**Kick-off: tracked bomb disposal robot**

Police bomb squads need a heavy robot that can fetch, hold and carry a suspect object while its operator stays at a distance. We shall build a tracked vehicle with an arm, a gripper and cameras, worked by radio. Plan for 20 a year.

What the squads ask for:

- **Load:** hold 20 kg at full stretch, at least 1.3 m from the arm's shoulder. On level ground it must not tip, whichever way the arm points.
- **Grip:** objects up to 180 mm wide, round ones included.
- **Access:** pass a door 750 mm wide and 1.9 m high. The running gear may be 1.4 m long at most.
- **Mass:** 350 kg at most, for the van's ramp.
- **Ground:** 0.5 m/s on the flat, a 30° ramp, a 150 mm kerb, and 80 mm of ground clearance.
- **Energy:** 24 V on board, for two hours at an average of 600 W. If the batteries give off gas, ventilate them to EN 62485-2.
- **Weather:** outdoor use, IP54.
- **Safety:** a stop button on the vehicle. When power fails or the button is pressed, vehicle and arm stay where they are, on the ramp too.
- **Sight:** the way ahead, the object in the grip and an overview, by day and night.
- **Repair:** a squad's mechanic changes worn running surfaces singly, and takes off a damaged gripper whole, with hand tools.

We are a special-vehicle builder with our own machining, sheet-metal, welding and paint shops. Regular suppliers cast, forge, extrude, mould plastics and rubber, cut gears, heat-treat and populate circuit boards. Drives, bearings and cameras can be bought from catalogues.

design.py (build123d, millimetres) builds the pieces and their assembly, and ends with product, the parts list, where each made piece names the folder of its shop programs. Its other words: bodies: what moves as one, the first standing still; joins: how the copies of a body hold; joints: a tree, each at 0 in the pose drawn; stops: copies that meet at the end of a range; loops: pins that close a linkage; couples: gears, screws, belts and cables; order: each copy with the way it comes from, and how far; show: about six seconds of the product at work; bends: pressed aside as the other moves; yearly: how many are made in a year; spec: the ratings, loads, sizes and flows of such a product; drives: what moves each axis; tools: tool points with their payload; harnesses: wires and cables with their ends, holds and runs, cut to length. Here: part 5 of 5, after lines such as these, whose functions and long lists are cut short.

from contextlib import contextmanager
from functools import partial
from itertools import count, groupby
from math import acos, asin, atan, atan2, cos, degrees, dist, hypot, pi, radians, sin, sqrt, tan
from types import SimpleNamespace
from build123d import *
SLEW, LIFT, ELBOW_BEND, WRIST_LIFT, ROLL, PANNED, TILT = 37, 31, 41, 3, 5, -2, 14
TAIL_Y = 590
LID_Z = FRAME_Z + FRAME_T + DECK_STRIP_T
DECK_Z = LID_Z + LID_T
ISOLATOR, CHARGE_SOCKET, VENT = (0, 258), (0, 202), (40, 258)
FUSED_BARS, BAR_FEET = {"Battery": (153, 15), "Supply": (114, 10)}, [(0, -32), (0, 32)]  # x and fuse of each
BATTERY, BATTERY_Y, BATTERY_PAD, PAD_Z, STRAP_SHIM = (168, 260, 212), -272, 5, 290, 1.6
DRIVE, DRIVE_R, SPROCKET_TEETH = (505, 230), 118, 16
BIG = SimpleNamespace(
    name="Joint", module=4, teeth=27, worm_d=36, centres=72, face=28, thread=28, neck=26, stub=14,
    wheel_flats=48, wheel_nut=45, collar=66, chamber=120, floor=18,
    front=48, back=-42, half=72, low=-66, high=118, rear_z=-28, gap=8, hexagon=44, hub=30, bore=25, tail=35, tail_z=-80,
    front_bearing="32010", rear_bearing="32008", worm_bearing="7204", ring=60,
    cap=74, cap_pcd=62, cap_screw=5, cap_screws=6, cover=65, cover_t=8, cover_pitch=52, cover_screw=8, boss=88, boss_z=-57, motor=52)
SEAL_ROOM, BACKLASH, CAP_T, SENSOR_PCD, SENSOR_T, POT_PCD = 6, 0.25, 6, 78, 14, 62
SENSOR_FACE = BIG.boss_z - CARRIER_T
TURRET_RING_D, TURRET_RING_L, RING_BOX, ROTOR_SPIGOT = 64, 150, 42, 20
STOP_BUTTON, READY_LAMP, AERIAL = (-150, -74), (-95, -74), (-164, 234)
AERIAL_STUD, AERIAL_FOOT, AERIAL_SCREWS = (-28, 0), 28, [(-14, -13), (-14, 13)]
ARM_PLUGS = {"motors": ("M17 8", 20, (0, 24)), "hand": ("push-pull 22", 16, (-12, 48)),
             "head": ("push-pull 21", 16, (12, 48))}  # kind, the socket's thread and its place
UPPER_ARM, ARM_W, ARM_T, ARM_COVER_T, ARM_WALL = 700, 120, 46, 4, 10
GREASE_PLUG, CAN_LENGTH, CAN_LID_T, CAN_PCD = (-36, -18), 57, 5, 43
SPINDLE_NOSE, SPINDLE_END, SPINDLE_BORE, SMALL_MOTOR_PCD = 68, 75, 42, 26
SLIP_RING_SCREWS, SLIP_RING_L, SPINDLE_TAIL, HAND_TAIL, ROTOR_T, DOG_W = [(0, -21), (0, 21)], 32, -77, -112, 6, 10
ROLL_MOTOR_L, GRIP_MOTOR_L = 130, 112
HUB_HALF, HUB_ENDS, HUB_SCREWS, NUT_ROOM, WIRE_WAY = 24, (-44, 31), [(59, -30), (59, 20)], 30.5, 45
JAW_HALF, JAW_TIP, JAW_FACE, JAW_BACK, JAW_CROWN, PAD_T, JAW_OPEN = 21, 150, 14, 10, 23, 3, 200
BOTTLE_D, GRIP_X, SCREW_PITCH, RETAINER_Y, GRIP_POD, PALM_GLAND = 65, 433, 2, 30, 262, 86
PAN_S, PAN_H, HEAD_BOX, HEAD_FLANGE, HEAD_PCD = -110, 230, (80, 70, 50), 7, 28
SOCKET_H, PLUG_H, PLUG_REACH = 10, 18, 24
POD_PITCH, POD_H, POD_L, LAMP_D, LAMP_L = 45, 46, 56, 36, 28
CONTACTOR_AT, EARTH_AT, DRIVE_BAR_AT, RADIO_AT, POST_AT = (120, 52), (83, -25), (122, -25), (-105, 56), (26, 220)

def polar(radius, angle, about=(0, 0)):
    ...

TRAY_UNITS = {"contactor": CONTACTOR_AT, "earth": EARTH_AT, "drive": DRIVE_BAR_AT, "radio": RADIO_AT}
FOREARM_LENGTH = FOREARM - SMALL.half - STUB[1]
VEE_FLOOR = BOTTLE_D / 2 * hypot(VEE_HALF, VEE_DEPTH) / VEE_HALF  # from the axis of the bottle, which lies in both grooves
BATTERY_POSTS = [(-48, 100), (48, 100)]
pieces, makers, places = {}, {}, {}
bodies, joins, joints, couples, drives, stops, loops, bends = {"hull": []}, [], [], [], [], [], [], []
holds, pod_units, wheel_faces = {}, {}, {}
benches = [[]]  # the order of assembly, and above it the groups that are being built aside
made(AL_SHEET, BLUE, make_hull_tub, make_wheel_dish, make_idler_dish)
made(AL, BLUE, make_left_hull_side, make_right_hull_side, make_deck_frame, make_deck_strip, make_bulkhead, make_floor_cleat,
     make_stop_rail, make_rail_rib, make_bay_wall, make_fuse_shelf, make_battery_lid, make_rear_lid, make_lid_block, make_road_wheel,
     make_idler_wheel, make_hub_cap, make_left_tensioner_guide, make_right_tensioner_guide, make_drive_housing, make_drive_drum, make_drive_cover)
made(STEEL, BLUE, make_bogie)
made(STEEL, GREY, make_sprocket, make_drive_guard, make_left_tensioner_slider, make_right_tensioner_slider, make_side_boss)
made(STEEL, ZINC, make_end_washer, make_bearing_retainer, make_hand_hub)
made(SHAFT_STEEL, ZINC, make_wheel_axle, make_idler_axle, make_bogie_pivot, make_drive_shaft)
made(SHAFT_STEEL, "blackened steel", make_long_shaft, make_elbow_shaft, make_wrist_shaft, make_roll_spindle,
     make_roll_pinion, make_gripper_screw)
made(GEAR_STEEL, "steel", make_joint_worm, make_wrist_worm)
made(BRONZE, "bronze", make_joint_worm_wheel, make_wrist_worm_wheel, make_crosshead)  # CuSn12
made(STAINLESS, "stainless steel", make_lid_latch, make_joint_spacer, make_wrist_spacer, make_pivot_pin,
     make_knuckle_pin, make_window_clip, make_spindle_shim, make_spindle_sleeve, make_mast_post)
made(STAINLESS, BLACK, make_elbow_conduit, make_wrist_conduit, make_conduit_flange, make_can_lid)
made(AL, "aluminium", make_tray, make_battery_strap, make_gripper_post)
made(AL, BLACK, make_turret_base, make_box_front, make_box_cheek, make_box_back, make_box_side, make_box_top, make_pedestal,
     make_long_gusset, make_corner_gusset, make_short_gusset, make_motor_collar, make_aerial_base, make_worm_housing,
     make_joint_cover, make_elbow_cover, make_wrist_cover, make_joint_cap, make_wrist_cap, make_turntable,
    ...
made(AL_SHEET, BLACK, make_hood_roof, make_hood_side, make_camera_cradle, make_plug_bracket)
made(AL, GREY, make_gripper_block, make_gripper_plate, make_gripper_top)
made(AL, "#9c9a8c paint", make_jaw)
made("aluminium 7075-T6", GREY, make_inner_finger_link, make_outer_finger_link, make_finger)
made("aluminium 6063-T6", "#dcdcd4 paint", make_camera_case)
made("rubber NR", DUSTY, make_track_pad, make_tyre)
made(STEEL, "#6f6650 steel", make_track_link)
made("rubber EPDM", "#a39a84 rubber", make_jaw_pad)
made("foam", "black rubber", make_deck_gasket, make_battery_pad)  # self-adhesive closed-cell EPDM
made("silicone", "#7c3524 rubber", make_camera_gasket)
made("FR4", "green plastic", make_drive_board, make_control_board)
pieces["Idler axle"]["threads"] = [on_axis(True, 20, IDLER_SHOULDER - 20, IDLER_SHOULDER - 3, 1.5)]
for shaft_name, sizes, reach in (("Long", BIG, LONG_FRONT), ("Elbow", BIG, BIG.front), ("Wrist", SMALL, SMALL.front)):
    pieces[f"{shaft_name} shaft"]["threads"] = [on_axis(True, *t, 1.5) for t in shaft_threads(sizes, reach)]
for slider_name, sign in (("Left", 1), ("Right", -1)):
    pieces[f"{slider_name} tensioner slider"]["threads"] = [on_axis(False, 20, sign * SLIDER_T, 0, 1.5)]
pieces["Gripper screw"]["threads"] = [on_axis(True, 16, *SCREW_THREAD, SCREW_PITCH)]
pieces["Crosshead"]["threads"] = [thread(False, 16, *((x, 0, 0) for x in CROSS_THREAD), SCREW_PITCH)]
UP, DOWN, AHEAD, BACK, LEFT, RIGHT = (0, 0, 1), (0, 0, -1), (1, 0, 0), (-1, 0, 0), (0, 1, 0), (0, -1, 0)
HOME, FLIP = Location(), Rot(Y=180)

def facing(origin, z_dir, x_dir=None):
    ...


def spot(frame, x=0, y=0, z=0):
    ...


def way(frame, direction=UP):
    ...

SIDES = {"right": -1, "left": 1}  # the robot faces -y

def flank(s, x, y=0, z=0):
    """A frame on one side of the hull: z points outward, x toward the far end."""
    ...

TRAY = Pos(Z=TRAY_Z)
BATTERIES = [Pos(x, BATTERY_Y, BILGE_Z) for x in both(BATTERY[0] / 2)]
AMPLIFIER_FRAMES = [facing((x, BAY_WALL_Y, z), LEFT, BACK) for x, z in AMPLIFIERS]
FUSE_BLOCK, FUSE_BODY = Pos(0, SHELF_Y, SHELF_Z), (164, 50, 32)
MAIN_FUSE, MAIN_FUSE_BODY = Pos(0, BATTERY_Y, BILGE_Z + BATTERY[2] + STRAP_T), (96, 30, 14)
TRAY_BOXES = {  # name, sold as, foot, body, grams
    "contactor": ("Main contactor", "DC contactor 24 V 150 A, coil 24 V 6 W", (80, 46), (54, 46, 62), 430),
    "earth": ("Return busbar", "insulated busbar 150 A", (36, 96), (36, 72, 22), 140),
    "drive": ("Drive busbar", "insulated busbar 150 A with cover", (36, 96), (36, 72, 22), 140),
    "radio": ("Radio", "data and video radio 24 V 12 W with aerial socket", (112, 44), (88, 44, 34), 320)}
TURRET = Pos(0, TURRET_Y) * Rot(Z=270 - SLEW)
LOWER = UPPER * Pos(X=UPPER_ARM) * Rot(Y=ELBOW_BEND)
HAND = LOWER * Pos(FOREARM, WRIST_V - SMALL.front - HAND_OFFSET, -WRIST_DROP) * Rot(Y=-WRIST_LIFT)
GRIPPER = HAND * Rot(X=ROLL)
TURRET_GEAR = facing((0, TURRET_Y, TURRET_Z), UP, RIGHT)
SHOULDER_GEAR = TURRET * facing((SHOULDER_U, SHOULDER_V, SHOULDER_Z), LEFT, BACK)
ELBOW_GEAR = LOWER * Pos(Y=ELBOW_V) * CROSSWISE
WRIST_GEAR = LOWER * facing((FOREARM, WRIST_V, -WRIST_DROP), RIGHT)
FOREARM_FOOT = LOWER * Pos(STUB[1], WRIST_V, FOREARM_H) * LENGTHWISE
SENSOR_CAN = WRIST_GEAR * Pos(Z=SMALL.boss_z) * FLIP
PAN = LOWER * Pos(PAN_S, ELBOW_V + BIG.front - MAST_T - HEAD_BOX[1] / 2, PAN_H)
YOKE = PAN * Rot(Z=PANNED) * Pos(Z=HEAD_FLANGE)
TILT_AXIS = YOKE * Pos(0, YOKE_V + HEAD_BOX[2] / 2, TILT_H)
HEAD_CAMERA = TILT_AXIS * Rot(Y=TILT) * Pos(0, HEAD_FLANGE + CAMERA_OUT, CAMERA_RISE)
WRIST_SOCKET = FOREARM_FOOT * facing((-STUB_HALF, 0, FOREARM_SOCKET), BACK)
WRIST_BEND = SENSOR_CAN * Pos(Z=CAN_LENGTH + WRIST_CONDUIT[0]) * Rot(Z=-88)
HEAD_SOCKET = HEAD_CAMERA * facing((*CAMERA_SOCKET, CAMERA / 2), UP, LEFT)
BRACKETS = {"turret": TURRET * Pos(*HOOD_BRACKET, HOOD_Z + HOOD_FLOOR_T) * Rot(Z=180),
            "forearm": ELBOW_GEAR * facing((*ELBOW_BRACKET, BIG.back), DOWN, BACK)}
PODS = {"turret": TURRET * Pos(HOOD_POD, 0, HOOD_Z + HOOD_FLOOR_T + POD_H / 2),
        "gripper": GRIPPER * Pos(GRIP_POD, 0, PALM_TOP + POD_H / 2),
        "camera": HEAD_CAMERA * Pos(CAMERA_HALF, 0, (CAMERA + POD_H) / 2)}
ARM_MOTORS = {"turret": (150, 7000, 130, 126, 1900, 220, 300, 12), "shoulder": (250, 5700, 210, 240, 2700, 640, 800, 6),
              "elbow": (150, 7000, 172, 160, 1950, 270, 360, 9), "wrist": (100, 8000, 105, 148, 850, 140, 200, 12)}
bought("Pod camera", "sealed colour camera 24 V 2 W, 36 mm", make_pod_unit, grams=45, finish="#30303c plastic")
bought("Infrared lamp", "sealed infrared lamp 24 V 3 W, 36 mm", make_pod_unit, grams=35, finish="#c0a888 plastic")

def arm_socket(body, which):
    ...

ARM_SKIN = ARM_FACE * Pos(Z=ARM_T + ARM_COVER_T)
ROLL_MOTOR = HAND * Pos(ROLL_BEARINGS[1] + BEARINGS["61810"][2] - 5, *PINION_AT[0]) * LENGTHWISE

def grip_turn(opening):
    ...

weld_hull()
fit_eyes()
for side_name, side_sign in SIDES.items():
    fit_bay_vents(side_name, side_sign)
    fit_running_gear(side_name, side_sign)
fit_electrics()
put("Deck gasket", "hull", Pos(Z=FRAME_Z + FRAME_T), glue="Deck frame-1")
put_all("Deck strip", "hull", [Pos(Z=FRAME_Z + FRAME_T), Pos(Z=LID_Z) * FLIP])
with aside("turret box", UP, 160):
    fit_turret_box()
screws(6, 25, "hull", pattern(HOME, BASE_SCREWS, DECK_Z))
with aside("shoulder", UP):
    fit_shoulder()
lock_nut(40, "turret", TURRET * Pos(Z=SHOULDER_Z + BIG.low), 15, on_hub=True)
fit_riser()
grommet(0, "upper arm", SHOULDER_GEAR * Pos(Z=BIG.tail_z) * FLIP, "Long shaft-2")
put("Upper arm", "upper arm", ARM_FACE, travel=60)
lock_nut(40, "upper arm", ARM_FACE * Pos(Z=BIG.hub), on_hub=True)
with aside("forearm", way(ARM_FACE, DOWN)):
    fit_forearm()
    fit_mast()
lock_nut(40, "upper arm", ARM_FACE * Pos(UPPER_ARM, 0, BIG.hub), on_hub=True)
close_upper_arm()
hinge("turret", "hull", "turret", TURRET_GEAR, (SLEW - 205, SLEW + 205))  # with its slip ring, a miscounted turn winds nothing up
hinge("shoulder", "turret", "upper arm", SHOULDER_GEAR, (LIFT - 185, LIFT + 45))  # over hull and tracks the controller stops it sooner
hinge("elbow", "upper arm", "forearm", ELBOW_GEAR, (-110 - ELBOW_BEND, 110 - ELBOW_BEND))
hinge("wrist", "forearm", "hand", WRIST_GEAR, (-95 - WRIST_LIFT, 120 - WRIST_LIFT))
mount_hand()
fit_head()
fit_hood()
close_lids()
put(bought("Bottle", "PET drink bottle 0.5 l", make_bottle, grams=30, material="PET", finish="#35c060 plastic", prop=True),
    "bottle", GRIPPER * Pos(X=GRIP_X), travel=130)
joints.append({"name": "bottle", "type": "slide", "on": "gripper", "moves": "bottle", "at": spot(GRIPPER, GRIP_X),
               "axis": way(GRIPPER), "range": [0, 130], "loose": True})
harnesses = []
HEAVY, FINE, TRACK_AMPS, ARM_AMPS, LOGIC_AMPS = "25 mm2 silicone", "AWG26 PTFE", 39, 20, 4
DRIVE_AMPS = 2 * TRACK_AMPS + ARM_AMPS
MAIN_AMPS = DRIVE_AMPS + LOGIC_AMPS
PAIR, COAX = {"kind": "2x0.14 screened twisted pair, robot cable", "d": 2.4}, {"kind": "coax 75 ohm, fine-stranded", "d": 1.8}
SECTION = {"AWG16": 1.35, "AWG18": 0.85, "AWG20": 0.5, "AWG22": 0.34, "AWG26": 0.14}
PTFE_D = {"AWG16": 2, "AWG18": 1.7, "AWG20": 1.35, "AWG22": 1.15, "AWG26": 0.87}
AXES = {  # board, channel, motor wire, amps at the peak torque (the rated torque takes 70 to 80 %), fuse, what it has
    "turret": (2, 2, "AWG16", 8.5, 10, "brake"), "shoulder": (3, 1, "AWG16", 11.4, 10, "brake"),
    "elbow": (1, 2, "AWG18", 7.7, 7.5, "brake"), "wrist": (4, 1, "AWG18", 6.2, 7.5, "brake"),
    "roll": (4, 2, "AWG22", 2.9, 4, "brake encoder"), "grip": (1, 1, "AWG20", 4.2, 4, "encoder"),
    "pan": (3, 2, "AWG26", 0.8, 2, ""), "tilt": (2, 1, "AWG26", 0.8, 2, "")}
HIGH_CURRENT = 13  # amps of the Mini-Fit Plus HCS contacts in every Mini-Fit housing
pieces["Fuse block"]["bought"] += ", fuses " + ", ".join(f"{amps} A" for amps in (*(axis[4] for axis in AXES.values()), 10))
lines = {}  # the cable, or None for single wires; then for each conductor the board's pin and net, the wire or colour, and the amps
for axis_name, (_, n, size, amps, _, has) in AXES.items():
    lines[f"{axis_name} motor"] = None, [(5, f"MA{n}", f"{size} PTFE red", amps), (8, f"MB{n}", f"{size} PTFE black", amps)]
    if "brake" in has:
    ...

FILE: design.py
for n, pod_name in enumerate(PODS, 1):
    lines[f"{pod_name} supply"] = None, [(5 * n - 4, f"CAM{n}", f"{FINE} red", 0.75), (5 * n - 3, "GND", f"{FINE} blue", 0.3)]
    lines[f"{pod_name} lamps"] = None, [(5 * n - 2, f"LAMP{n}", f"{FINE} brown", 0.55)]
    lines[f"{pod_name} video"] = COAX, [(5 * n - 1, f"VIDEO{n}", "white", 0.01), (5 * n, "GND", "screen", 0.01)]
lines["zoom"] = PAIR, [(16, "ZOOM_A", "white", 0.05), (17, "ZOOM_B", "green", 0.05), (18, "GND", "screen", 0.01)]


def twisted(conductors):
    """The two or four wires of a line laid up as one, so that motors and brakes don't disturb sensors and video."""
    sizes = [wire.split()[0] for _, _, wire, _ in conductors]
    across = {2: 2, 4: 1 + sqrt(2)}[len(sizes)] * sum(PTFE_D[size] for size in sizes) / len(sizes)
    make_up = " + ".join(f"{sizes.count(size)}x{SECTION[size]}" for size in dict.fromkeys(sizes))
    return {"kind": f"{make_up} twisted PTFE robot cable, unsheathed", "d": round(across, 1)}


def as_core(wire):
    size, _, colour = wire.split()
    return f"{colour} {SECTION[size]} mm2"


def end(copy, by, frame, point, out=UP, row=None, **more):
    return {"on": copy, "by": by, "at": spot(frame, *point), "out": way(frame, out), **({"row": way(frame, row)} if row else {}), **more}


def plug(*where, **more):
    """A plug that goes on once its wires are threaded."""
    return end(*where, fitted_in_place=True, **more)


def tags(copy, *where):
    """Solder tags of a unit that is wired as it goes in."""
    return end(copy, "solder", *where, pitch=1.3, after=copy)


def socket(ref, board="Control board-1", **more):
    return {"board": board, "ref": ref, "keyed": "numbered sleeve", **more}


def terminal(unit, x, y, **more):
    """A screw terminal on top of a unit on the tray."""
    name, _, _, body, _ = TRAY_BOXES[unit]
    return end(f"{name}-1", "ferrule", TRAY * Pos(*TRAY_UNITS[unit]), (x, y, body[2]), **more)


def fuse_terminals(x, side, pitch):
    """A row of screw terminals in the fuse block's near or far face."""
    return end("Fuse block-1", "ferrule", FUSE_BLOCK, (x, side * FUSE_BODY[1] / 2, 18), (0, side, 0), AHEAD, pitch=pitch)

def bar_terminal(rail, side, tap=False):
    """The main terminal in a fused busbar's near or far face, or that of its fused tap."""
    return end(f"{rail} busbar-1", "ferrule", FUSE_BLOCK, (FUSED_BARS[rail][0] - 12 * tap, side * FUSE_BODY[1] / 2, 18 + 9 * tap), (0, side, 0))


def via(frame, *points):
    return [spot(frame, *p) for p in points]


def harness(name, after, ends, runs, wires, **more):
    stations = [station for run in runs for station in (run["via"] if isinstance(run, dict) else run)]
    harnesses.append({"name": name, "after": after, "ends": ends, "holds": {k: h for k, h in holds.items() if k in stations},
                      "runs": runs, "wires": wires, **more})


def covered(cover, *stations):
    return {"via": list(stations), "cover": cover}


def pin_to_pin(a, b, *wires):
    """Wires (net, size and colour, amps) between like pins of two ends."""
    return [[net, f"{a}.{pin}", f"{b}.{pin}", wire, amps] for pin, (net, wire, amps) in enumerate(wires, 1)]


def pins_of(ends):
    """For each end, given with its lines in the order of its pins: its name, a line, and that line's pins."""
    for name, (facts, carried) in ends.items():
        numbers = count(1)
        for line in carried:
            yield name, line, [pin if "board" in facts else next(numbers) for pin, *_ in lines[line][1]]


def loom(name, after, near, far, runs, pod=None, laid_up=False):
    """A harness that takes each line from its near end to every far end that has it, and to the three units of a pod.
    In the long ones each line's wires are laid up; in the hand's tight bends they stay single."""
    wires, cables = [], []
    if pod:
        supply, lamps, video = pod_lines(pod)
        far = far | {"pod": (pod_tags(pod, 0), [supply] if pod == "camera" else [supply, video]),
                     "right lamp": (pod_tags(pod, -1), [lamps]), "left lamp": (pod_tags(pod, 1), [])}
        fork = f"{pod} pod fork"
        holds[fork] = {"at": spot(PODS[pod], 2 - POD_L), "along": way(PODS[pod], AHEAD)}
        runs = [*runs, [f"{pod} pod gland", 20, fork, 25, "pod"], *([fork, 62, f"{side} lamp"] for side in SIDES)]
        wires += [[net, "pod.1", f"{side} lamp.2", wire, 0.21] for _, net, wire, _ in lines[supply][1][:1] for side in SIDES]
        wires += [[net, "right lamp.1", "left lamp.1", wire, 0.21] for _, net, wire, _ in lines[lamps][1]]
    sources, ends = {line: (a, pins) for a, line, pins in pins_of(near)}, {key: facts for key, (facts, _) in (near | far).items()}
    for b, line, far_pins in pins_of(far):
        (a, near_pins), (cable, conductors) = sources[line], lines[line]
        cores = [[net, str(p), str(q), wire, amps] for (_, net, wire, amps), p, q in zip(conductors, near_pins, far_pins)]
        if laid_up and not cable and len(cores) > 1:
            cable, cores = twisted(conductors), [[net, p, q, as_core(wire), amps] for net, p, q, wire, amps in cores]
        if cable:
            cables.append({**cable, "from": a, "to": b, "cores": cores})
        else:
            wires += [[net, f"{a}.{p}", f"{b}.{q}", wire, amps] for net, p, q, wire, amps in cores]
    harness(name, after, ends, runs, wires, cables=cables)


def pod_tags(body, k):
    return end(pod_units[body][k + 1], "solder", PODS[body], (-LAMP_L - 1, k * POD_PITCH, 0), BACK, UP, pitch=2, after=pod_units[body][2])


def pod_lines(body):
    return [f"{body} supply", f"{body} lamps", f"{body} video"]


def axis_lines(axis):
    return [f"{axis} motor", f"{axis} sensor"]


def axis_socket(axis):
    board, channel, *_ = AXES[axis]
    return socket(f"J{channel + 1}", f"Drive board-{board}", fitted_in_place=True, amps=HIGH_CURRENT), axis_lines(axis)


def beyond(axis, pod):
    """The lines of this axis and pod and of all after them, as they are shared among three plugs."""
    axes, pods = list(AXES)[list(AXES).index(axis):], list(PODS)[list(PODS).index(pod):]
    return {"motors": [f"{a} motor" for a in axes], "sensors": [f"{a} sensor" for a in axes],
            "cameras": [line for body in pods for line in pod_lines(body)] + ["zoom"]}


def wire_supply():
    last, red, black = "Main fuse-1", f"{HEAVY} red", f"{HEAVY} black"
    post = lambda n, k, out: end(f"Battery-{n}", "ring M6", BATTERIES[n - 1], (*BATTERY_POSTS[k], BATTERY[2] + 10), out, UP)
    for n, s in enumerate(SIDES.values(), 1):
        fuse = end(last, "ferrule", MAIN_FUSE, (s * (BATTERY[0] / 2 - BATTERY_POSTS[1][0]), MAIN_FUSE_BODY[1] / 2, 9), LEFT)
        harness(f"Battery link {n}", last, {"battery": post(n, 2 - n, RIGHT), "fuse": fuse}, [["battery", 70, "fuse"]],
                pin_to_pin("battery", "fuse", (f"MID{n}", black, MAIN_AMPS)))
    harness("Battery minus", last, {"battery": post(1, 0, LEFT), "bar": terminal("earth", -8, 10)},
            [["battery", 65, "minus gland", 355, [-95, -42, 322], [20, -12, 295], "bar"]], pin_to_pin("battery", "bar", ("GND", black, MAIN_AMPS)))
    harness("Main leads", last,
            {"battery": post(2, 1, LEFT), "battery bar": bar_terminal("Battery", -1), "supply bar": bar_terminal("Supply", -1),
             "fuses": fuse_terminals(65, -1, 13), "in": terminal("contactor", 18, 14), "drive bar": terminal("drive", 8, 26),
             "bar": terminal("earth", 8, 26)},
            [covered("ties", "fuses", 255, [115, 270, 308], "main clip"), ["battery bar", 230, "main clip"], ["supply bar", 235, "main clip"],
             ["main clip", 280, "plus gland", 65, "battery"], ["main clip", 175, "in"], ["main clip", 280, [145, 35, 280], "drive bar"],
             ["main clip", 305, [115, 35, 295], "bar"]],
            [["BAT", "battery.1", "battery bar.1", red, MAIN_AMPS], ["ON", "supply bar.1", "in.1", red, DRIVE_AMPS],
             ["VM", "drive bar.1", "fuses.2", red, ARM_AMPS], ["GND", "fuses.1", "bar.1", black, ARM_AMPS + LOGIC_AMPS]])
    harness("Contactor link", "@tray", {"out": terminal("contactor", -18, 14), "bar": terminal("drive", -8, 26)},
            [["out", 170, [108, 33, 252], "bar"]], pin_to_pin("out", "bar", ("VM", red, DRIVE_AMPS)))
    tail, last = facing((0, TAIL_Y, 0), RIGHT), "Supply busbar-1"
    harness("Isolator", last,
            {"battery bar": bar_terminal("Battery", 1), "supply bar": bar_terminal("Supply", 1),
             "switch": end("Isolator-1", "ferrule", tail, (*ISOLATOR, 30), row=AHEAD, pitch=12)},
            [["battery bar", 250, [120, 502, 312], [45, 490, 290], "switch"], ["supply bar", 215, [85, 488, 312], [30, 480, 290], "switch"]],
            [["BAT", "battery bar.1", "switch.2", red, MAIN_AMPS], ["ON", "supply bar.1", "switch.1", red, MAIN_AMPS]])
    harness("Charging", last,
            {"tap": bar_terminal("Battery", 1, tap=True), "return": fuse_terminals(-35, 1, 8),
             "socket": end("Charging socket-1", "solder", tail, (*CHARGE_SOCKET, 24), row=AHEAD, pitch=8)},
            [["tap", 325, [115, 480, 330], [40, 468, 315], [25, 470, 240], "socket"], ["return", 185, [-25, 500, 250], "socket"]],
            [["CHARGE", "tap.1", "socket.2", "AWG12 flex red", 10], ["GND", "return.1", "socket.1", "AWG12 flex black", 10]])
    harness("Contactor coil", "@tray", {"board": socket("J10"), "coil": terminal("contactor", 12, -15, row=AHEAD, pitch=5)},
            [covered("sleeve", "board", 270, [60, -68, 200], [135, -66, 210], [150, -10, 228], "coil")],
            pin_to_pin("board", "coil", ("COIL_P", "AWG22 red", 0.25), ("COIL_N", "AWG22 black", 0.25)))


def wire_feeds(side, x, length, boards, logic=()):
    """From the fuse block to the drive boards of one side, given with their lengths: a fused wire and a return for each axis."""
    ends, runs = {"fuses": fuse_terminals(x, -1, 4.5)}, [covered("sleeve", "fuses", length, f"{side} beam")]
    numbers, wires = count(1), []
    for n, reach in boards.items():
        ends[f"board {n}"] = socket("J1", f"Drive board-{n}", amps=HIGH_CURRENT)
        runs.append(covered("sleeve", f"{side} beam", reach, f"board {n}"))
        for _, channel, _, amps, *_ in (axis for axis in AXES.values() if axis[0] == n):
            wires += [[net, f"fuses.{next(numbers)}", f"board {n}.{pin}", f"AWG16 PTFE {colour}", amps]
                      for net, pin, colour in ((f"VM{channel}", channel, "red"), ("GND", channel + 2, "black"))]
    if logic:
        ends |= {"tap": bar_terminal("Supply", -1, tap=True), "control": socket("J1", amps=HIGH_CURRENT)}
        runs += [["tap", logic[0], [85, 330, 335], f"{side} beam"],
                 covered("sleeve", f"{side} beam", logic[1], [62, 130, 290], [35, 30, 205], "control")]
        wires += [["+24V", "tap.1", "control.1", "AWG16 PTFE red", LOGIC_AMPS],
                  ["VM", f"fuses.{next(numbers)}", "control.2", "AWG16 PTFE orange", LOGIC_AMPS],
                  ["GND", f"fuses.{next(numbers)}", "control.3", "AWG16 PTFE black", LOGIC_AMPS]]
    harness(f"{side.capitalize()} feeds", "Supply busbar-1", ends, runs, wires)


BUS = [("BUS_A", "AWG24 white", 0.05), ("BUS_B", "AWG24 green", 0.05)]


def wire_track(n, side, s, lengths):
    last, amplifier, at = "Fuse block-1", f"Track amplifier-{n}", AMPLIFIER_FRAMES[n - 1] * Pos(Z=32)
    harness(f"{side.capitalize()} amplifier supply", last,
            {"amp": end(amplifier, "ferrule", at, (s * 35, 20), row=AHEAD, pitch=13), "drive bar": terminal("drive", 8 * s, 10 - 16 * n),
             "bar": terminal("earth", 8 * s, 10 - 16 * n)},
            [["amp", lengths[0], [65 + 30 * s, -15 - 5 * s, 272], "drive bar"], ["amp", lengths[1], [40 + 35 * s, -35, 245], "bar"]],
            [["VM", "amp.1", "drive bar.1", f"{HEAVY} red", TRACK_AMPS], ["GND", "amp.2", "bar.1", f"{HEAVY} black", TRACK_AMPS]])
    signals = [(net, f"AWG22 {colour}", 0.5) for net, colour in (("BRAKE_N", "brown"), ("+5V", "violet"), ("GND", "blue"), ("A", "white"),
                                                                 ("B", "grey"))]  # the amplifier limits each of these
    harness(f"{side.capitalize()} track", last,
            {"board": socket(f"J{5 + n}"), "line": end(amplifier, "JST XH 4", at, (0, -25), row=AHEAD),
             "amp": end(amplifier, "ferrule", at, (-s * 25, 5), row=AHEAD, pitch=6),
             "motor": end(f"Track gearmotor-{n}", "lead", flank(s, 115, *DRIVE), (-258, 0), BACK)},
            [covered("twisted", "board", lengths[2], "line"), covered("braid", "amp", lengths[3], f"{side} wall", lengths[4], "motor"),
             covered("sleeve", "board", lengths[5], [s * 130, -74, 195], [s * 160, -10, 245], f"{side} wall")],
            [*pin_to_pin("board", "line", *BUS, ("GND", "AWG24 black", 0.05), ("RUN", "AWG22 yellow", 0.01)),
             *pin_to_pin("amp", "motor", ("MOTOR_A", "10 mm2 silicone red", TRACK_AMPS), ("MOTOR_B", "10 mm2 silicone black", TRACK_AMPS), *signals),
             ["RUN", "board.5", "motor.8", "AWG22 orange", 0.5]])


def wire_boards():
    for n, length in enumerate((195, 145, 125, 150), 1):
        harness(f"Drive board {n} line", "Control board-1", {"control": socket(f"J{1 + n}"), "drive": socket("J4", f"Drive board-{n}")},
                [covered("twisted", "control", length, [(-75, -30, 20, 62)[n - 1], 50, 192], "drive")], pin_to_pin("control", "drive", *BUS))
    radio = TRAY * Pos(*RADIO_AT, TRAY_BOXES["radio"][3][2])
    harness("Radio", "Radio-1", {"board": socket("J8"), "radio": end("Radio-1", "JST XH 6", radio, (-5, 10), row=AHEAD)},
            [covered("twisted", "board", 80, "radio")],
            pin_to_pin("board", "radio", ("AUX", "AWG22 red", 0.5), ("GND", "AWG22 black", 0.5), *BUS, ("VIDEO", "AWG24 yellow", 0.01),
                       ("GND", "AWG24 blue", 0.01)))
    harness("Aerial", "@turret box",
            {"radio": end("Radio-1", "SMA", radio, (-34, 10)),
             "aerial": end("Aerial-1", "lead", Pos(*AERIAL, DECK_Z), (*AERIAL_STUD, 17), (1, 0, -0.4))},
            [["radio", 235, [-160, 170, 250], "aerial clip", 90, [*AERIAL, LID_Z], [*AERIAL, DECK_Z], "aerial"]], [],
            cables=[{"kind": "coax", "d": 1.8, "from": "radio", "to": "aerial"}])
    harness("Stop", "@turret box",
            {"board": socket("J9"), "stop": end("Emergency stop button-1", "ferrule", Pos(*STOP_BUTTON, DECK_Z), (0, 0, -36), DOWN, AHEAD, pitch=5),
             "lamp": end("Ready lamp-1", "lead", Pos(*READY_LAMP, DECK_Z), (0, 0, -26), DOWN)},
            [covered("sleeve", "board", 200, [-150, -55, 250], "stop"), covered("sleeve", "board", 225, [-80, -55, 290], "lamp")],
            [["AUX", "board.1", "stop.1", "AWG22 red", 0.3], ["COIL_P", "board.2", "stop.2", "AWG22 yellow", 0.3],
             ["COIL_P", "board.3", "lamp.1", "AWG22 red", 0.02], ["COIL_N", "board.4", "lamp.2", "AWG22 black", 0.02],
             ["ARMED", "board.6", "stop.3", "AWG22 violet", 1], ["RUN", "board.7", "stop.4", "AWG22 orange", 1]])


SENSOR_Z = SENSOR_FACE - SENSOR_T / 2
TURRET_RING = TURRET_GEAR * Pos(Z=SENSOR_FACE) * FLIP * Pos(Z=SENSOR_T)
RING_PLUGS = {"motors": ("Mini-Fit 2x11", 0, 57), "sensors": ("Micro-Fit 2x12", -8, 107), "cameras": ("Micro-Fit 2x9", 8, 107)}
HAND_LINES = ["wrist sensor", *axis_lines("roll"), *axis_lines("grip"), *pod_lines("gripper")]
HEAD_LINES = [*pod_lines("camera"), "zoom"]
ARM_LINES = {"motors": ["elbow motor", "wrist motor"], "hand": HAND_LINES,
             "head": ["elbow sensor", *axis_lines("pan"), *axis_lines("tilt"), *HEAD_LINES]}


def own(ends):
    """Ends that carry the one line of their own name."""
    return {name: (facts, [name]) for name, facts in ends.items()}


def rated(kind):
    return {"amps": HIGH_CURRENT} if kind.startswith("Mini-Fit") else {"amps": 5} if kind.startswith("push-pull") else {}


def arm_ends(body, by=None, **more):
    """The plugs in the three sockets on the turret's or the forearm's bracket, or with by the wires at the sockets' backs."""
    n, side = 1 + list(BRACKETS).index(body), ((0, 0, SOCKET_H), UP) if by else ((0, 0, -8), DOWN)
    return {f"{body} {which}": (end(f"Arm {which} socket-{n}", by or kind, arm_socket(body, which), *side, **more,
                                    **({} if by else rated(kind))), ARM_LINES[which]) for which, (kind, *_) in ARM_PLUGS.items()}


def wire_turret():
    loom("Turret", "@turret box", {"board": axis_socket("turret")},
         own({"turret motor": end("Turret gearmotor-1", "lead", TURRET_GEAR, (175, BIG.centres - BIG.motor / 2), RIGHT),
              "turret sensor": plug("Joint encoder-1", "M5 3", TURRET_GEAR, (0, -BIG.boss / 2, SENSOR_Z), RIGHT)}),
         [covered("sleeve", "board", 405, [-55, 130, 240], [-48, 15, 310], [-5, -22, 385], "box gland", 98, [0, -105, 425], "turret motor"),
          ["board", 300, [-95, 110, 290], [-105, 70, 355], "turret sensor"]], laid_up=True)
    carried = beyond("shoulder", "turret")
    near = {axis: axis_socket(axis) for axis in AXES if axis != "turret"}
    runs = [covered("sleeve", axis, length, "post") for axis, length in zip(near, (75, 140, 140, 180, 180, 100, 100))]
    runs += [covered("sleeve", "post", length, name) for name, length in zip(RING_PLUGS, (155, 130, 130))]
    # The slip ring's sockets face the rear hatch: they are unplugged from there before turret and arm are lifted off.
    loom("Trunk", "@tray", near | {"control": (socket("J11", fitted_in_place=True), carried["cameras"])},
         {name: (plug("Turret slip ring-1", kind, TURRET_RING, (RING_BOX, y, z), AHEAD, UP, after="@turret box", **rated(kind)), carried[name])
          for name, (kind, y, z) in RING_PLUGS.items()},
         [covered("sleeve", "control", 265, [-35, 60, 202], [-2, 165, 190], "post"), *runs], laid_up=True)
    loom("Riser", "Riser tube-1",
         {"rotor": (end("Turret slip ring rotor-1", "lead", TURRET_RING, (0, 0, -ROTOR_SPIGOT), DOWN), sum(carried.values(), []))},
         arm_ends("turret", "solder", pitch=0.6) | own({
             "shoulder motor": plug("Shoulder gearmotor-1", "M12 power 4", SHOULDER_GEAR, (270, BIG.centres + BIG.motor / 2), LEFT,
                                    exit=way(SHOULDER_GEAR, BACK)),
             "shoulder sensor": plug("Joint encoder-2", "M5 3", SHOULDER_GEAR, (BIG.boss / 2, 0, SENSOR_Z), AHEAD)}),
         [covered("sleeve", "rotor", 445, "riser"),
          *(covered("sleeve", "riser", length, *via(BRACKETS["turret"], (-10, -45, z + 22), (-48, y - 22, z + 10)), f"turret {name}")
            for (name, (*_, (y, z))), length in zip(ARM_PLUGS.items(), (155, 165, 185))),
          covered("sleeve", "riser", 120, *via(TURRET, (35, 0, 860)), "turret pod gland"),
          covered("sleeve", "riser", 125, *via(TURRET, (-22, 0, 858)), "shoulder gland"),
          covered("sleeve", "shoulder gland", 295, *via(TURRET, (-75, -15, 700)), "shoulder motor"),
          ["shoulder gland", 205, *via(TURRET, (-40, -20, 700)), "shoulder clip", 55, *via(TURRET, (30, -110, 690)), "shoulder sensor"]],
         pod="turret", laid_up=True)


def wire_upper_arm():
    """From the conduit's mouth to the spout the wires lie loose and fill a quarter of the shaft. None is thicker than 3.4 mm, so the
    elbow's 110 degrees strain them on the 200 mm along its axis about as 180 degrees a metre strain a 10 mm robot cable."""
    loom("Arm", "@elbow conduit", arm_ends("turret"), arm_ends("forearm", fitted_in_place=True), [
        *(covered("sleeve", f"turret {name}", length, *via(BRACKETS["turret"], (88, y - 25, z + 15), (72, -85, 72)), "arm gland")
          for (name, (*_, (y, z))), length in zip(ARM_PLUGS.items(), (240, 235, 260))),
        covered("conduit 14", "arm gland", 625, *via(TURRET, (-55, 80, 680), (-60, 135, 575), (10, 165, 600), (95, 165, 680)), "strip foot"),
        covered("sleeve", "strip foot", 400, "strip head", 55, "conduit"),
        ["conduit", 380, *via(ARM_SKIN, (660, 0, 35), (690, 0, 27), (UPPER_ARM, 0, 0)), *via(ELBOW_GEAR, (0, 0, 60), (0, 0, -60)), "spout"],
        *(covered("sleeve", "spout", length, *via(ELBOW_GEAR, (-30, 8, -132)), *via(BRACKETS["forearm"], (50, y - 55, z + 30), (78, y - 22, z + 8)),
                  f"forearm {name}") for (name, (*_, (y, z))), length in zip(ARM_PLUGS.items(), (255, 260, 270)))], laid_up=True)


def wire_forearm():
    far = own({
        "elbow motor": end("Elbow gearmotor-1", "M12 power 4", ELBOW_GEAR, (-180, BIG.centres + BIG.motor / 2), LEFT, exit=way(ELBOW_GEAR, AHEAD)),
        "elbow sensor": end("Joint encoder-3", "M5 3", ELBOW_GEAR, (*polar(BIG.boss / 2, 75), SENSOR_Z), (*polar(1, 75), 0),
                            exit=way(ELBOW_GEAR, (*polar(1, 165), 0))),
        "wrist motor": end("Wrist motor socket-1", "M12 power 4", WRIST_SOCKET, (0, 0, SOCKET_H), exit=way(LOWER, DOWN))}) | {
        "pan": (end("Head gearmotor-1", "M8 5", PAN, (-25, -10, -HEAD_BOX[2]), DOWN), axis_lines("pan")),
        "tilt": (end("Head gearmotor-2", "M8 5", TILT_AXIS, (-HEAD_BOX[0] / 2, -HEAD_BOX[2] / 2, -15), BACK), axis_lines("tilt")),
        "camera": (end("Camera socket-1", "M12 8", HEAD_SOCKET, (PLUG_REACH, 0, PLUG_H), AHEAD, drawn="Camera plug-1"), HEAD_LINES)}
    near = {name: facts for name, facts in arm_ends("forearm", "lead").items() if name != "forearm hand"}
    loom("Forearm", "Camera plug-1", near, far, [
        *(covered("sleeve", name, length, "elbow clip") for name, length in zip(near, (90, 105))),
        ["forearm head", 95, "elbow sensor"],
        covered("sleeve", "forearm motors", 210, *via(ELBOW_GEAR, (-35, 100, -66), (-45, 122, -55), (-90, 122, -20)), "elbow motor"),
        covered("sleeve", "elbow clip", 185, *via(ELBOW_GEAR, (85, 72, -50), (125, 40, -35)), "wrist motor"),
        covered("grey sleeve", "elbow clip", 85, *via(ELBOW_GEAR, (52, 62, -66)), "cover clip"),
        covered("grey sleeve", "cover clip", 135, *via(LOWER, (58, -16, 25), (58, 5, 62)), "block clip"),
        covered("sleeve", "block clip", 180, *via(LOWER, (-10, 25, 118), (-70, 60, 125)), "mast clip"),
        covered("sleeve", "block clip", 225, *via(LOWER, (-10, 20, 115), (-100, 28, 100)), "pan"),
        covered("conduit 7", "mast clip", 385, *via(YOKE, (85, 0, -35), (95, -60, -10), (55, -85, 22)), "yoke clip"),
        covered("sleeve", "yoke clip", 190, *via(YOKE, (10, 0, 18), (-15, -25, 16), (-15, -95, 16)), "upright clip",
                160, *via(YOKE, (-50, -115, 85), (-100, -125, 110)), "tilt"),
        covered("conduit 6", "yoke clip", 58, "yoke end clip", 355, *via(YOKE, (10, 115, 55), (0, 115, 135), (-20, 60, 215)), "camera")],
        laid_up=True)
    tail = FOREARM_LENGTH - ARM_MOTORS["wrist"][3]
    loom("Wrist motor", "@wrist gear",  # its leads are drawn out through the socket's hole to be soldered; the slack lies behind the motor
         {"socket": (end("Wrist motor socket-1", "solder", WRIST_SOCKET, (0, 0, -8), DOWN, pitch=1.3), ["wrist motor"])},
         own({"wrist motor": end("Wrist gearmotor-1", "lead", FOREARM_FOOT, (0, 10, tail), DOWN)}),
         [["socket", 65, *via(FOREARM_FOOT, (-8, -5, -33), (6, -6, -37), (7, 6, -35)), "wrist motor"]])
    loom("Camera", "@camera pod", {"socket": (end("Camera socket-1", "lead", HEAD_SOCKET, (0, 0, -8), DOWN), HEAD_LINES)},
         {"zoom": (plug("Zoom camera-1", "JST PH 7", HEAD_CAMERA, (-35, -10, -10), BACK, after="Camera socket-1"),
                   ["camera supply", "camera video", "zoom"])},
         [["socket", 95, *via(HEAD_CAMERA, (-70, 8, -5)), "zoom"], ["socket", 100, *via(HEAD_CAMERA, (-65, 10, 10)), "camera gland"],
          covered("sleeve", "camera gland", 245, *via(HEAD_CAMERA, (-155, 0, 35), (-140, -10, 58), (-50, -15, 58)), "camera pod gland")], pod="camera")


def wire_hand():
    mount, carried = holds["hand plug"], HAND_LINES[1:]
    half = lambda out, **more: ({"on": mount["tie"], "by": "Micro-Fit 2x10", "at": mount["at"], "out": way(HAND, out), "row": way(HAND, AHEAD),
                                 **more}, carried)
    holds["hand clip"]["after"] = "@hand"
    holds["can fork"] = {"at": spot(SENSOR_CAN, z=CAN_LENGTH - 6), "along": way(SENSOR_CAN)}
    for clip in ("belly clip", "forearm clip"):
        holds[clip]["after"] = holds[clip]["tie"]
    loom("Wrist", "@wrist conduit", {"socket": arm_ends("forearm", "solder", pitch=0.6, after="@wrist gear")["forearm hand"]},
         own({"wrist sensor": end("Wrist potentiometer-1", "lead", SENSOR_CAN, (-7, 13, 11))})
         | {"plug": half(LEFT, fitted_in_place=True, after="@hand")},
         [covered("sleeve", "socket", 130, *via(ELBOW_GEAR, (0, 92, -75)), "belly clip", 205, *via(LOWER, (100, 20, -85), (120, 105, -25)), "forearm clip"),
          covered("sleeve", "forearm clip", 370, *via(LOWER, (200, 170, -50), (255, 215, -150), (300, 225, -180)), "wrist conduit"),
          ["wrist conduit", 140, *via(WRIST_BEND, (40, 0, 34), (10, 0, 23), (0, 0, 0)), "can fork", 48, "wrist sensor"],
          ["can fork", 270, *via(WRIST_GEAR, (0, 0, -56), (0, 0, 60)), *via(HAND, (-10, NUT_ROOM + 4, 3), (-35, WIRE_WAY, 12), (-58, 55, 15)),
           "hand clip", 55, "plug"]])
    loom("Hand", "Slip ring-1", {"plug": half(RIGHT, mates="Wrist.plug", after="@hand")},
         {"roll": (tags("Roll gearmotor-1", ROLL_MOTOR, (0, 16, 8 - ROLL_MOTOR_L), LEFT, UP), axis_lines("roll")),
          "slip ring": (tags("Slip ring-1", HAND, (HAND_TAIL + 19, 0, -16), DOWN, AHEAD), HAND_LINES[3:])},
         [["plug", 115, *via(HAND, (-75, -25, -28), (-86, -26, -5), (-87, -36, 12)), "roll"], ["plug", 85, *via(HAND, (-80, -24, -40), (-93, -10, -38)), "slip ring"]])
    face, tail = SPINDLE_TAIL + ROTOR_T, SPINDLE_END - GRIP_MOTOR_L
    loom("Grip", "@gripper drive", {"ring": (end("Slip ring rotor-1", "Micro-Fit 2x3", GRIPPER, (face, 0, -8), AHEAD, LEFT), axis_lines("grip"))},
         {"motor": (end("Grip gearmotor-1", "lead", GRIPPER, (tail, 0, 8), BACK), axis_lines("grip"))},
         [["ring", 75, *via(GRIPPER, *((face + 13 + 3 * k, *polar(12, 90 * k)) for k in range(3))), "motor"]])
    loom("Gripper pod", "@gripper pod", {"ring": (plug("Slip ring rotor-1", "JST PH 5", GRIPPER, (face, 0, 13), AHEAD, LEFT), pod_lines("gripper"))}, {},
         [["ring", 205, *via(GRIPPER, (tail, 0, 18.5), (0, 18.5, 0), (35, 18.5, 0), (70, 0, 19), (80, 0, 21.5)), "palm gland"],
          covered("conduit 6", "palm gland", 125, *via(GRIPPER, (110, 0, 82)), "gripper pod gland")], pod="gripper")


wire_supply()
wire_feeds("right", -56, 135, {1: 225, 2: 210})
wire_feeds("left", 0, 150, {3: 210, 4: 225}, logic=(145, 370))
wire_track(1, "right", -1, (270, 205, 100, 175, 185, 240))
wire_track(2, "left", 1, (210, 160, 165, 175, 185, 370))
wire_boards()
wire_turret()
wire_upper_arm()
wire_forearm()
wire_hand()


def copies(name):
    shape = makers[name]()
    return [at * shape for at in places[name]]


if __name__ == "__main__":
    assembly = Compound(children=[
        *copies("Hull tub"),  # Hull tub
        *copies("Wheel dish"),  # Wheel dish
        *copies("Idler dish"),  # Idler dish
        *copies("Left hull side"),  # Left hull side
        *copies("Right hull side"),  # Right hull side
        *copies("Deck frame"),  # Deck frame
        *copies("Deck strip"),  # Deck strip
        *copies("Bulkhead"),  # Bulkhead
        *copies("Floor cleat"),  # Floor cleat
        *copies("Stop rail"),  # Stop rail
        *copies("Rail rib"),  # Rail rib
        *copies("Bay wall"),  # Bay wall
        *copies("Fuse shelf"),  # Fuse shelf
        *copies("Battery lid"),  # Battery lid
        *copies("Rear lid"),  # Rear lid
        *copies("Lid block"),  # Lid block
        *copies("Road wheel"),  # Road wheel
        *copies("Idler wheel"),  # Idler wheel
        *copies("Hub cap"),  # Hub cap
        *copies("Left tensioner guide"),  # Left tensioner guide
        *copies("Right tensioner guide"),  # Right tensioner guide
        *copies("Drive housing"),  # Drive housing
        *copies("Drive drum"),  # Drive drum
        *copies("Drive cover"),  # Drive cover
        *copies("Bogie"),  # Bogie
        *copies("Sprocket"),  # Sprocket
        *copies("Drive guard"),  # Drive guard
        *copies("Left tensioner slider"),  # Left tensioner slider
        *copies("Right tensioner slider"),  # Right tensioner slider
        *copies("Side boss"),  # Side boss
        *copies("End washer"),  # End washer
        *copies("Bearing retainer"),  # Bearing retainer
        *copies("Hand hub"),  # Hand hub
        *copies("Wheel axle"),  # Wheel axle
        *copies("Idler axle"),  # Idler axle
        *copies("Bogie pivot"),  # Bogie pivot
        *copies("Drive shaft"),  # Drive shaft
        *copies("Long shaft"),  # Long shaft
        *copies("Elbow shaft"),  # Elbow shaft
        *copies("Wrist shaft"),  # Wrist shaft
        *copies("Roll spindle"),  # Roll spindle
        *copies("Roll pinion"),  # Roll pinion
        *copies("Gripper screw"),  # Gripper screw
        *copies("Joint worm"),  # Joint worm
        *copies("Wrist worm"),  # Wrist worm
        *copies("Joint worm wheel"),  # Joint worm wheel
        *copies("Wrist worm wheel"),  # Wrist worm wheel
        *copies("Crosshead"),  # Crosshead
        *copies("Lid latch"),  # Lid latch
        *copies("Joint spacer"),  # Joint spacer
        *copies("Wrist spacer"),  # Wrist spacer
        *copies("Pivot pin"),  # Pivot pin
        *copies("Knuckle pin"),  # Knuckle pin
        *copies("Window clip"),  # Window clip
        *copies("Spindle shim"),  # Spindle shim
        *copies("Spindle sleeve"),  # Spindle sleeve
        *copies("Mast post"),  # Mast post
        *copies("Elbow conduit"),  # Elbow conduit
        *copies("Wrist conduit"),  # Wrist conduit
        *copies("Conduit flange"),  # Conduit flange
        *copies("Can lid"),  # Can lid
        *copies("Tray"),  # Tray
        *copies("Battery strap"),  # Battery strap
        *copies("Gripper post"),  # Gripper post
        *copies("Turret base"),  # Turret base
        *copies("Box front"),  # Box front
        *copies("Box cheek"),  # Box cheek
        *copies("Box back"),  # Box back
        *copies("Box side"),  # Box side
        *copies("Box top"),  # Box top
        *copies("Pedestal"),  # Pedestal
        *copies("Long gusset"),  # Long gusset
        *copies("Corner gusset"),  # Corner gusset
        *copies("Short gusset"),  # Short gusset
        *copies("Motor collar"),  # Motor collar
        *copies("Aerial base"),  # Aerial base
        *copies("Worm housing"),  # Worm housing
        *copies("Joint cover"),  # Joint cover
        *copies("Elbow cover"),  # Elbow cover
        *copies("Wrist cover"),  # Wrist cover
        *copies("Joint cap"),  # Joint cap
        *copies("Wrist cap"),  # Wrist cap
        *copies("Turntable"),  # Turntable
        *copies("Bearing block"),  # Bearing block
        *copies("Hood floor"),  # Hood floor
        *copies("Upper arm"),  # Upper arm
        *copies("Arm cover"),  # Arm cover
        *copies("Cable strip"),  # Cable strip
        *copies("Elbow housing"),  # Elbow housing
        *copies("Forearm"),  # Forearm
        *copies("Wrist housing"),  # Wrist housing
        *copies("Sensor can"),  # Sensor can
        *copies("Roll housing"),  # Roll housing
        *copies("Roll front cover"),  # Roll front cover
        *copies("Roll rear cover"),  # Roll rear cover
        *copies("Mast"),  # Mast
        *copies("Mast block"),  # Mast block
        *copies("Yoke base"),  # Yoke base
        *copies("Yoke upright"),  # Yoke upright
        *copies("Yoke top"),  # Yoke top
        *copies("Camera bezel"),  # Camera bezel
        *copies("Camera back"),  # Camera back
        *copies("Pod"),  # Pod
        *copies("Pod lid"),  # Pod lid
        *copies("Riser tube"),  # Riser tube
        *copies("Seal carrier"),  # Seal carrier
        *copies("Elbow spout"),  # Elbow spout
        *copies("Motor end flange"),  # Motor end flange
        *copies("Hood roof"),  # Hood roof
        *copies("Hood side"),  # Hood side
        *copies("Camera cradle"),  # Camera cradle
        *copies("Plug bracket"),  # Plug bracket
        *copies("Gripper block"),  # Gripper block
        *copies("Gripper plate"),  # Gripper plate
        *copies("Gripper top"),  # Gripper top
        *copies("Jaw"),  # Jaw
        *copies("Inner finger link"),  # Inner finger link
        *copies("Outer finger link"),  # Outer finger link
        *copies("Finger"),  # Finger
        *copies("Camera case"),  # Camera case
        *copies("Track pad"),  # Track pad
        *copies("Tyre"),  # Tyre
        *copies("Track link"),  # Track link
        *copies("Jaw pad"),  # Jaw pad
        *copies("Deck gasket"),  # Deck gasket
        *copies("Battery pad"),  # Battery pad
        *copies("Camera gasket"),  # Camera gasket
        *copies("Drive board"),  # Drive board
        *copies("Control board"),  # Control board
        *copies("Pod camera"),  # Pod camera
        *copies("Infrared lamp"),  # Infrared lamp
        *copies("Eye bolt M8"),  # Eye bolt M8
        *copies("Nut M8, thread lock"),  # Nut M8, thread lock
        *copies("Eye bolt M12"),  # Eye bolt M12
        *copies("Tow eye washer"),  # Tow eye washer
        *copies("Nut M12, thread lock"),  # Nut M12, thread lock
        *copies("Bay vent"),  # Bay vent
        *copies("Cap screw M10x40, thread lock"),  # Cap screw M10x40, thread lock
        *copies("Washer M10"),  # Washer M10
        *copies("Hexagon screw M10x50, thread lock"),  # Hexagon screw M10x50, thread lock
        *copies("Tension screw"),  # Tension screw
        *copies("Bearing 6205 outer ring"),  # Bearing 6205 outer ring
        *copies("Bearing 6205 inner ring"),  # Bearing 6205 inner ring
        *copies("Circlip 25"),  # Circlip 25
        *copies("Bearing 6206 outer ring"),  # Bearing 6206 outer ring
        *copies("Bearing 6206 inner ring"),  # Bearing 6206 inner ring
        *copies("Circlip 30"),  # Circlip 30
        *copies("Nut M16, thread lock"),  # Nut M16, thread lock
        *copies("Countersunk screw M8x25, thread lock"),  # Countersunk screw M8x25, thread lock
        *copies("Bogie spring"),  # Bogie spring
        *copies("Cap screw M8x16, thread lock"),  # Cap screw M8x16, thread lock
        *copies("Track gearmotor"),  # Track gearmotor
        *copies("Track gearmotor output"),  # Track gearmotor output
        *copies("Bearing 6207 outer ring"),  # Bearing 6207 outer ring
        *copies("Bearing 6207 inner ring"),  # Bearing 6207 inner ring
        *copies("Shaft seal 45x72"),  # Shaft seal 45x72
        *copies("Circlip 35"),  # Circlip 35
        *copies("Key 8x7"),  # Key 8x7
        *copies("Cap screw M8x30, thread lock"),  # Cap screw M8x30, thread lock
        *copies("Cap screw M5x16, thread lock"),  # Cap screw M5x16, thread lock
        *copies("Cap screw M10x20, thread lock"),  # Cap screw M10x20, thread lock
        *copies("Cap screw M12x80, thread lock"),  # Cap screw M12x80, thread lock

        *copies("Track belt"),  # Track belt
        *copies("Track stud"),  # Track stud
        *copies("Cap screw M4x16, thread lock"),  # Cap screw M4x16, thread lock
        *copies("Countersunk screw M5x16, thread lock"),  # Countersunk screw M5x16, thread lock
        *copies("Tie mount"),  # Tie mount
        *copies("Panel seal 22"),  # Panel seal 22
        *copies("Isolator"),  # Isolator
        *copies("Panel nut M22"),  # Panel nut M22
        *copies("Charging socket"),  # Charging socket
        *copies("Panel seal 12"),  # Panel seal 12
        *copies("Hull vent"),  # Hull vent
        *copies("Panel nut M12"),  # Panel nut M12
        *copies("Tray mount"),  # Tray mount
        *copies("Board spacer"),  # Board spacer
        *copies("Cap screw M3x6, thread lock"),  # Cap screw M3x6, thread lock
        *copies("Main contactor"),  # Main contactor
        *copies("Cap screw M4x10, thread lock"),  # Cap screw M4x10, thread lock
        *copies("Return busbar"),  # Return busbar
        *copies("Drive busbar"),  # Drive busbar
        *copies("Radio"),  # Radio
        *copies("Cable post"),  # Cable post
        *copies("Nut M6, thread lock"),  # Nut M6, thread lock
        *copies("Track amplifier"),  # Track amplifier
        *copies("Cap screw M4x12, thread lock"),  # Cap screw M4x12, thread lock
        *copies("Cable gland M20 for 9 mm"),  # Cable gland M20 for 9 mm
        *copies("Fuse block"),  # Fuse block
        *copies("Battery busbar"),  # Battery busbar
        *copies("Supply busbar"),  # Supply busbar
        *copies("Battery"),  # Battery
        *copies("Washer M6"),  # Washer M6
        *copies("Cap screw M6x20, thread lock"),  # Cap screw M6x20, thread lock
        *copies("Main fuse"),  # Main fuse
        *copies("Cap screw M4x8, thread lock"),  # Cap screw M4x8, thread lock
        *copies("Lock nut KM9"),  # Lock nut KM9
        *copies("Cap screw M8x20, thread lock"),  # Cap screw M8x20, thread lock
        *copies("Bearing 32008 outer ring"),  # Bearing 32008 outer ring
        *copies("Bearing 32008 inner ring"),  # Bearing 32008 inner ring
        *copies("Lock nut KM8"),  # Lock nut KM8
        *copies("Bearing 7204 outer ring"),  # Bearing 7204 outer ring
        *copies("Bearing 7204 inner ring"),  # Bearing 7204 inner ring
        *copies("Joint worm shim"),  # Joint worm shim
        *copies("Shaft seal 35x50"),  # Shaft seal 35x50
        *copies("Joint encoder"),  # Joint encoder
        *copies("Joint encoder hub"),  # Joint encoder hub
        *copies("Turret slip ring"),  # Turret slip ring
        *copies("Turret slip ring rotor"),  # Turret slip ring rotor
        *copies("Cap screw M4x35, thread lock"),  # Cap screw M4x35, thread lock
        *copies("Grease plug"),  # Grease plug
        *copies("Flush grease plug"),  # Flush grease plug
        *copies("Cap screw M10x30, thread lock"),  # Cap screw M10x30, thread lock
        *copies("Bearing 32010 outer ring"),  # Bearing 32010 outer ring
        *copies("Bearing 32010 inner ring"),  # Bearing 32010 inner ring
        *copies("Shaft seal 60x80"),  # Shaft seal 60x80
        *copies("Turret gearmotor"),  # Turret gearmotor
        *copies("Turret gearmotor output"),  # Turret gearmotor output
        *copies("Shaft seal 52x62"),  # Shaft seal 52x62
        *copies("Countersunk screw M4x12, thread lock"),  # Countersunk screw M4x12, thread lock
        *copies("Button screw M4x12, thread lock"),  # Button screw M4x12, thread lock
        *copies("Button screw M4x8, thread lock"),  # Button screw M4x8, thread lock
        *copies("Cable gland M12 for 5 mm"),  # Cable gland M12 for 5 mm
        *copies("Emergency stop button"),  # Emergency stop button
        *copies("Ready lamp"),  # Ready lamp
        *copies("Button screw M4x16, thread lock"),  # Button screw M4x16, thread lock
        *copies("Deck eye"),  # Deck eye
        *copies("Cap screw M4x30, thread lock"),  # Cap screw M4x30, thread lock
        *copies("Aerial"),  # Aerial
        *copies("Cap screw M6x25, thread lock"),  # Cap screw M6x25, thread lock
        *copies("Cap screw M10x80, thread lock"),  # Cap screw M10x80, thread lock
        *copies("Shoulder gearmotor"),  # Shoulder gearmotor
        *copies("Shoulder gearmotor output"),  # Shoulder gearmotor output
        *copies("Cap screw M10x25, thread lock"),  # Cap screw M10x25, thread lock
        *copies("Cap screw M6x16, thread lock"),  # Cap screw M6x16, thread lock
        *copies("Cable gland M12 for 7 mm"),  # Cable gland M12 for 7 mm
        *copies("Lamp"),  # Lamp
        *copies("Cap screw M3x10, thread lock"),  # Cap screw M3x10, thread lock
        *copies("Cable gland M12 for 4 mm"),  # Cable gland M12 for 4 mm
        *copies("Cap screw M4x50, thread lock"),  # Cap screw M4x50, thread lock
        *copies("Grommet 25x15"),  # Grommet 25x15
        *copies("Arm motors socket"),  # Arm motors socket
        *copies("Socket nut M20"),  # Socket nut M20
        *copies("Arm hand socket"),  # Arm hand socket
        *copies("Socket nut M16"),  # Socket nut M16
        *copies("Arm head socket"),  # Arm head socket
        *copies("Blind plug 25"),  # Blind plug 25
        *copies("Elbow gearmotor"),  # Elbow gearmotor
        *copies("Elbow gearmotor output"),  # Elbow gearmotor output
        *copies("Lock nut KM6"),  # Lock nut KM6
        *copies("Cap screw M5x12, thread lock"),  # Cap screw M5x12, thread lock
        *copies("Bearing 7005 outer ring"),  # Bearing 7005 outer ring
        *copies("Bearing 7005 inner ring"),  # Bearing 7005 inner ring
        *copies("Lock nut KM5"),  # Lock nut KM5
        *copies("Bearing 7201 outer ring"),  # Bearing 7201 outer ring
        *copies("Bearing 7201 inner ring"),  # Bearing 7201 inner ring
        *copies("Wrist worm shim"),  # Wrist worm shim
        *copies("Countersunk screw M4x16, thread lock"),  # Countersunk screw M4x16, thread lock
        *copies("Bearing 7006 outer ring"),  # Bearing 7006 outer ring
        *copies("Bearing 7006 inner ring"),  # Bearing 7006 inner ring
        *copies("Shaft seal 38x55"),  # Shaft seal 38x55
        *copies("Wrist gearmotor"),  # Wrist gearmotor
        *copies("Wrist gearmotor output"),  # Wrist gearmotor output
        *copies("Wrist potentiometer"),  # Wrist potentiometer
        *copies("Wrist potentiometer hub"),  # Wrist potentiometer hub
        *copies("Grommet 17x7"),  # Grommet 17x7
        *copies("Countersunk screw M6x16, thread lock"),  # Countersunk screw M6x16, thread lock
        *copies("Countersunk screw M6x12, thread lock"),  # Countersunk screw M6x12, thread lock
        *copies("Wrist motor socket"),  # Wrist motor socket
        *copies("Cap screw M10x100, thread lock"),  # Cap screw M10x100, thread lock
        *copies("Countersunk screw M6x20, thread lock"),  # Countersunk screw M6x20, thread lock
        *copies("Conduit clip"),  # Conduit clip
        *copies("Grommet 17x13"),  # Grommet 17x13
        *copies("Grommet 25x13"),  # Grommet 25x13
        *copies("Split cable gland M25 for 20 mm"),  # Split cable gland M25 for 20 mm
        *copies("Arm tie"),  # Arm tie
        *copies("Roll gearmotor shaft"),  # Roll gearmotor shaft
        *copies("Roll gearmotor"),  # Roll gearmotor
        *copies("Bearing 61810 outer ring"),  # Bearing 61810 outer ring
        *copies("Bearing 61810 inner ring"),  # Bearing 61810 inner ring
        *copies("Lock nut KM10"),  # Lock nut KM10
        *copies("Shaft seal 68x80"),  # Shaft seal 68x80
        *copies("Grip gearmotor output"),  # Grip gearmotor output
        *copies("Grip gearmotor"),  # Grip gearmotor
        *copies("Bearing 3301 outer ring"),  # Bearing 3301 outer ring
        *copies("Bearing 3301 inner ring"),  # Bearing 3301 inner ring
        *copies("Lock nut KM1"),  # Lock nut KM1
        *copies("Cap screw M6x30, thread lock"),  # Cap screw M6x30, thread lock
        *copies("Crosshead wiper"),  # Crosshead wiper
        *copies("Screw cap"),  # Screw cap
        *copies("Crosshead pin"),  # Crosshead pin
        *copies("E-clip"),  # E-clip
        *copies("Cable gland M12 for 9 mm"),  # Cable gland M12 for 9 mm
        *copies("Cap screw M4x55, thread lock"),  # Cap screw M4x55, thread lock
        *copies("Slip ring"),  # Slip ring
        *copies("Slip ring rotor"),  # Slip ring rotor
        *copies("Cap screw M8x25, thread lock"),  # Cap screw M8x25, thread lock
        *copies("Head gearmotor"),  # Head gearmotor
        *copies("Head gearmotor flange"),  # Head gearmotor flange
        *copies("Cap screw M5x20, thread lock"),  # Cap screw M5x20, thread lock
        *copies("Cap screw M5x10, thread lock"),  # Cap screw M5x10, thread lock
        *copies("Zoom camera"),  # Zoom camera
        *copies("Camera socket"),  # Camera socket
        *copies("Camera window"),  # Camera window
        *copies("Cap screw M3x8, thread lock"),  # Cap screw M3x8, thread lock
        *copies("Cable gland M12 for 3 mm"),  # Cable gland M12 for 3 mm
        *copies("Camera screw"),  # Camera screw
        *copies("Camera plug"),  # Camera plug
        *copies("Lid dowel"),  # Lid dowel
        *copies("Bottle"),  # Bottle
    ])

product = {
    "name": "Tracked bomb disposal robot",
    "yearly": 20,
    "pieces": pieces,
    "bodies": bodies,
    "joins": joins,
    "joints": joints,
    "stops": stops,
    "bends": bends,
    "loops": loops,
    "couples": couples,
    "drives": drives,
    "tools": [{"on": "Jaw-1", "at": spot(GRIPPER, GRIP_X, -VEE_FLOOR - PAD_T), "payload_kg": 20}],
    "harnesses": harnesses,
    "order": benches[0],
    "show": [
        {"move": {"left track": 360, "right track": 360, "pan": 60, "tilt": -20}, "seconds": 1.2},
        {"move": {"turret": SLEW, "elbow": -35, "wrist": -28, "wrist roll": -ROLL, "pan": -PANNED, "tilt": 20}, "seconds": 1.1},
        {"move": {"shoulder": 52, "elbow": 3, "wrist": 62, "tilt": -15}, "seconds": 1.3},
        {"move": {"grip": grip_turn(JAW_OPEN)}, "seconds": 0.7},
        {"move": {"grip": 0}, "seconds": 0.7},
        {"move": {"turret": -40, "shoulder": -25, "elbow": 10, "wrist": 0, "wrist roll": 90}, "seconds": 1.5},
    ],
    "spec": {"grams": 291000, "size": [None, None, 1580], "volts": 24, "watts": 600, "run_hours": 2, "ip": 54, "use": "vehicle, outdoor"},
}
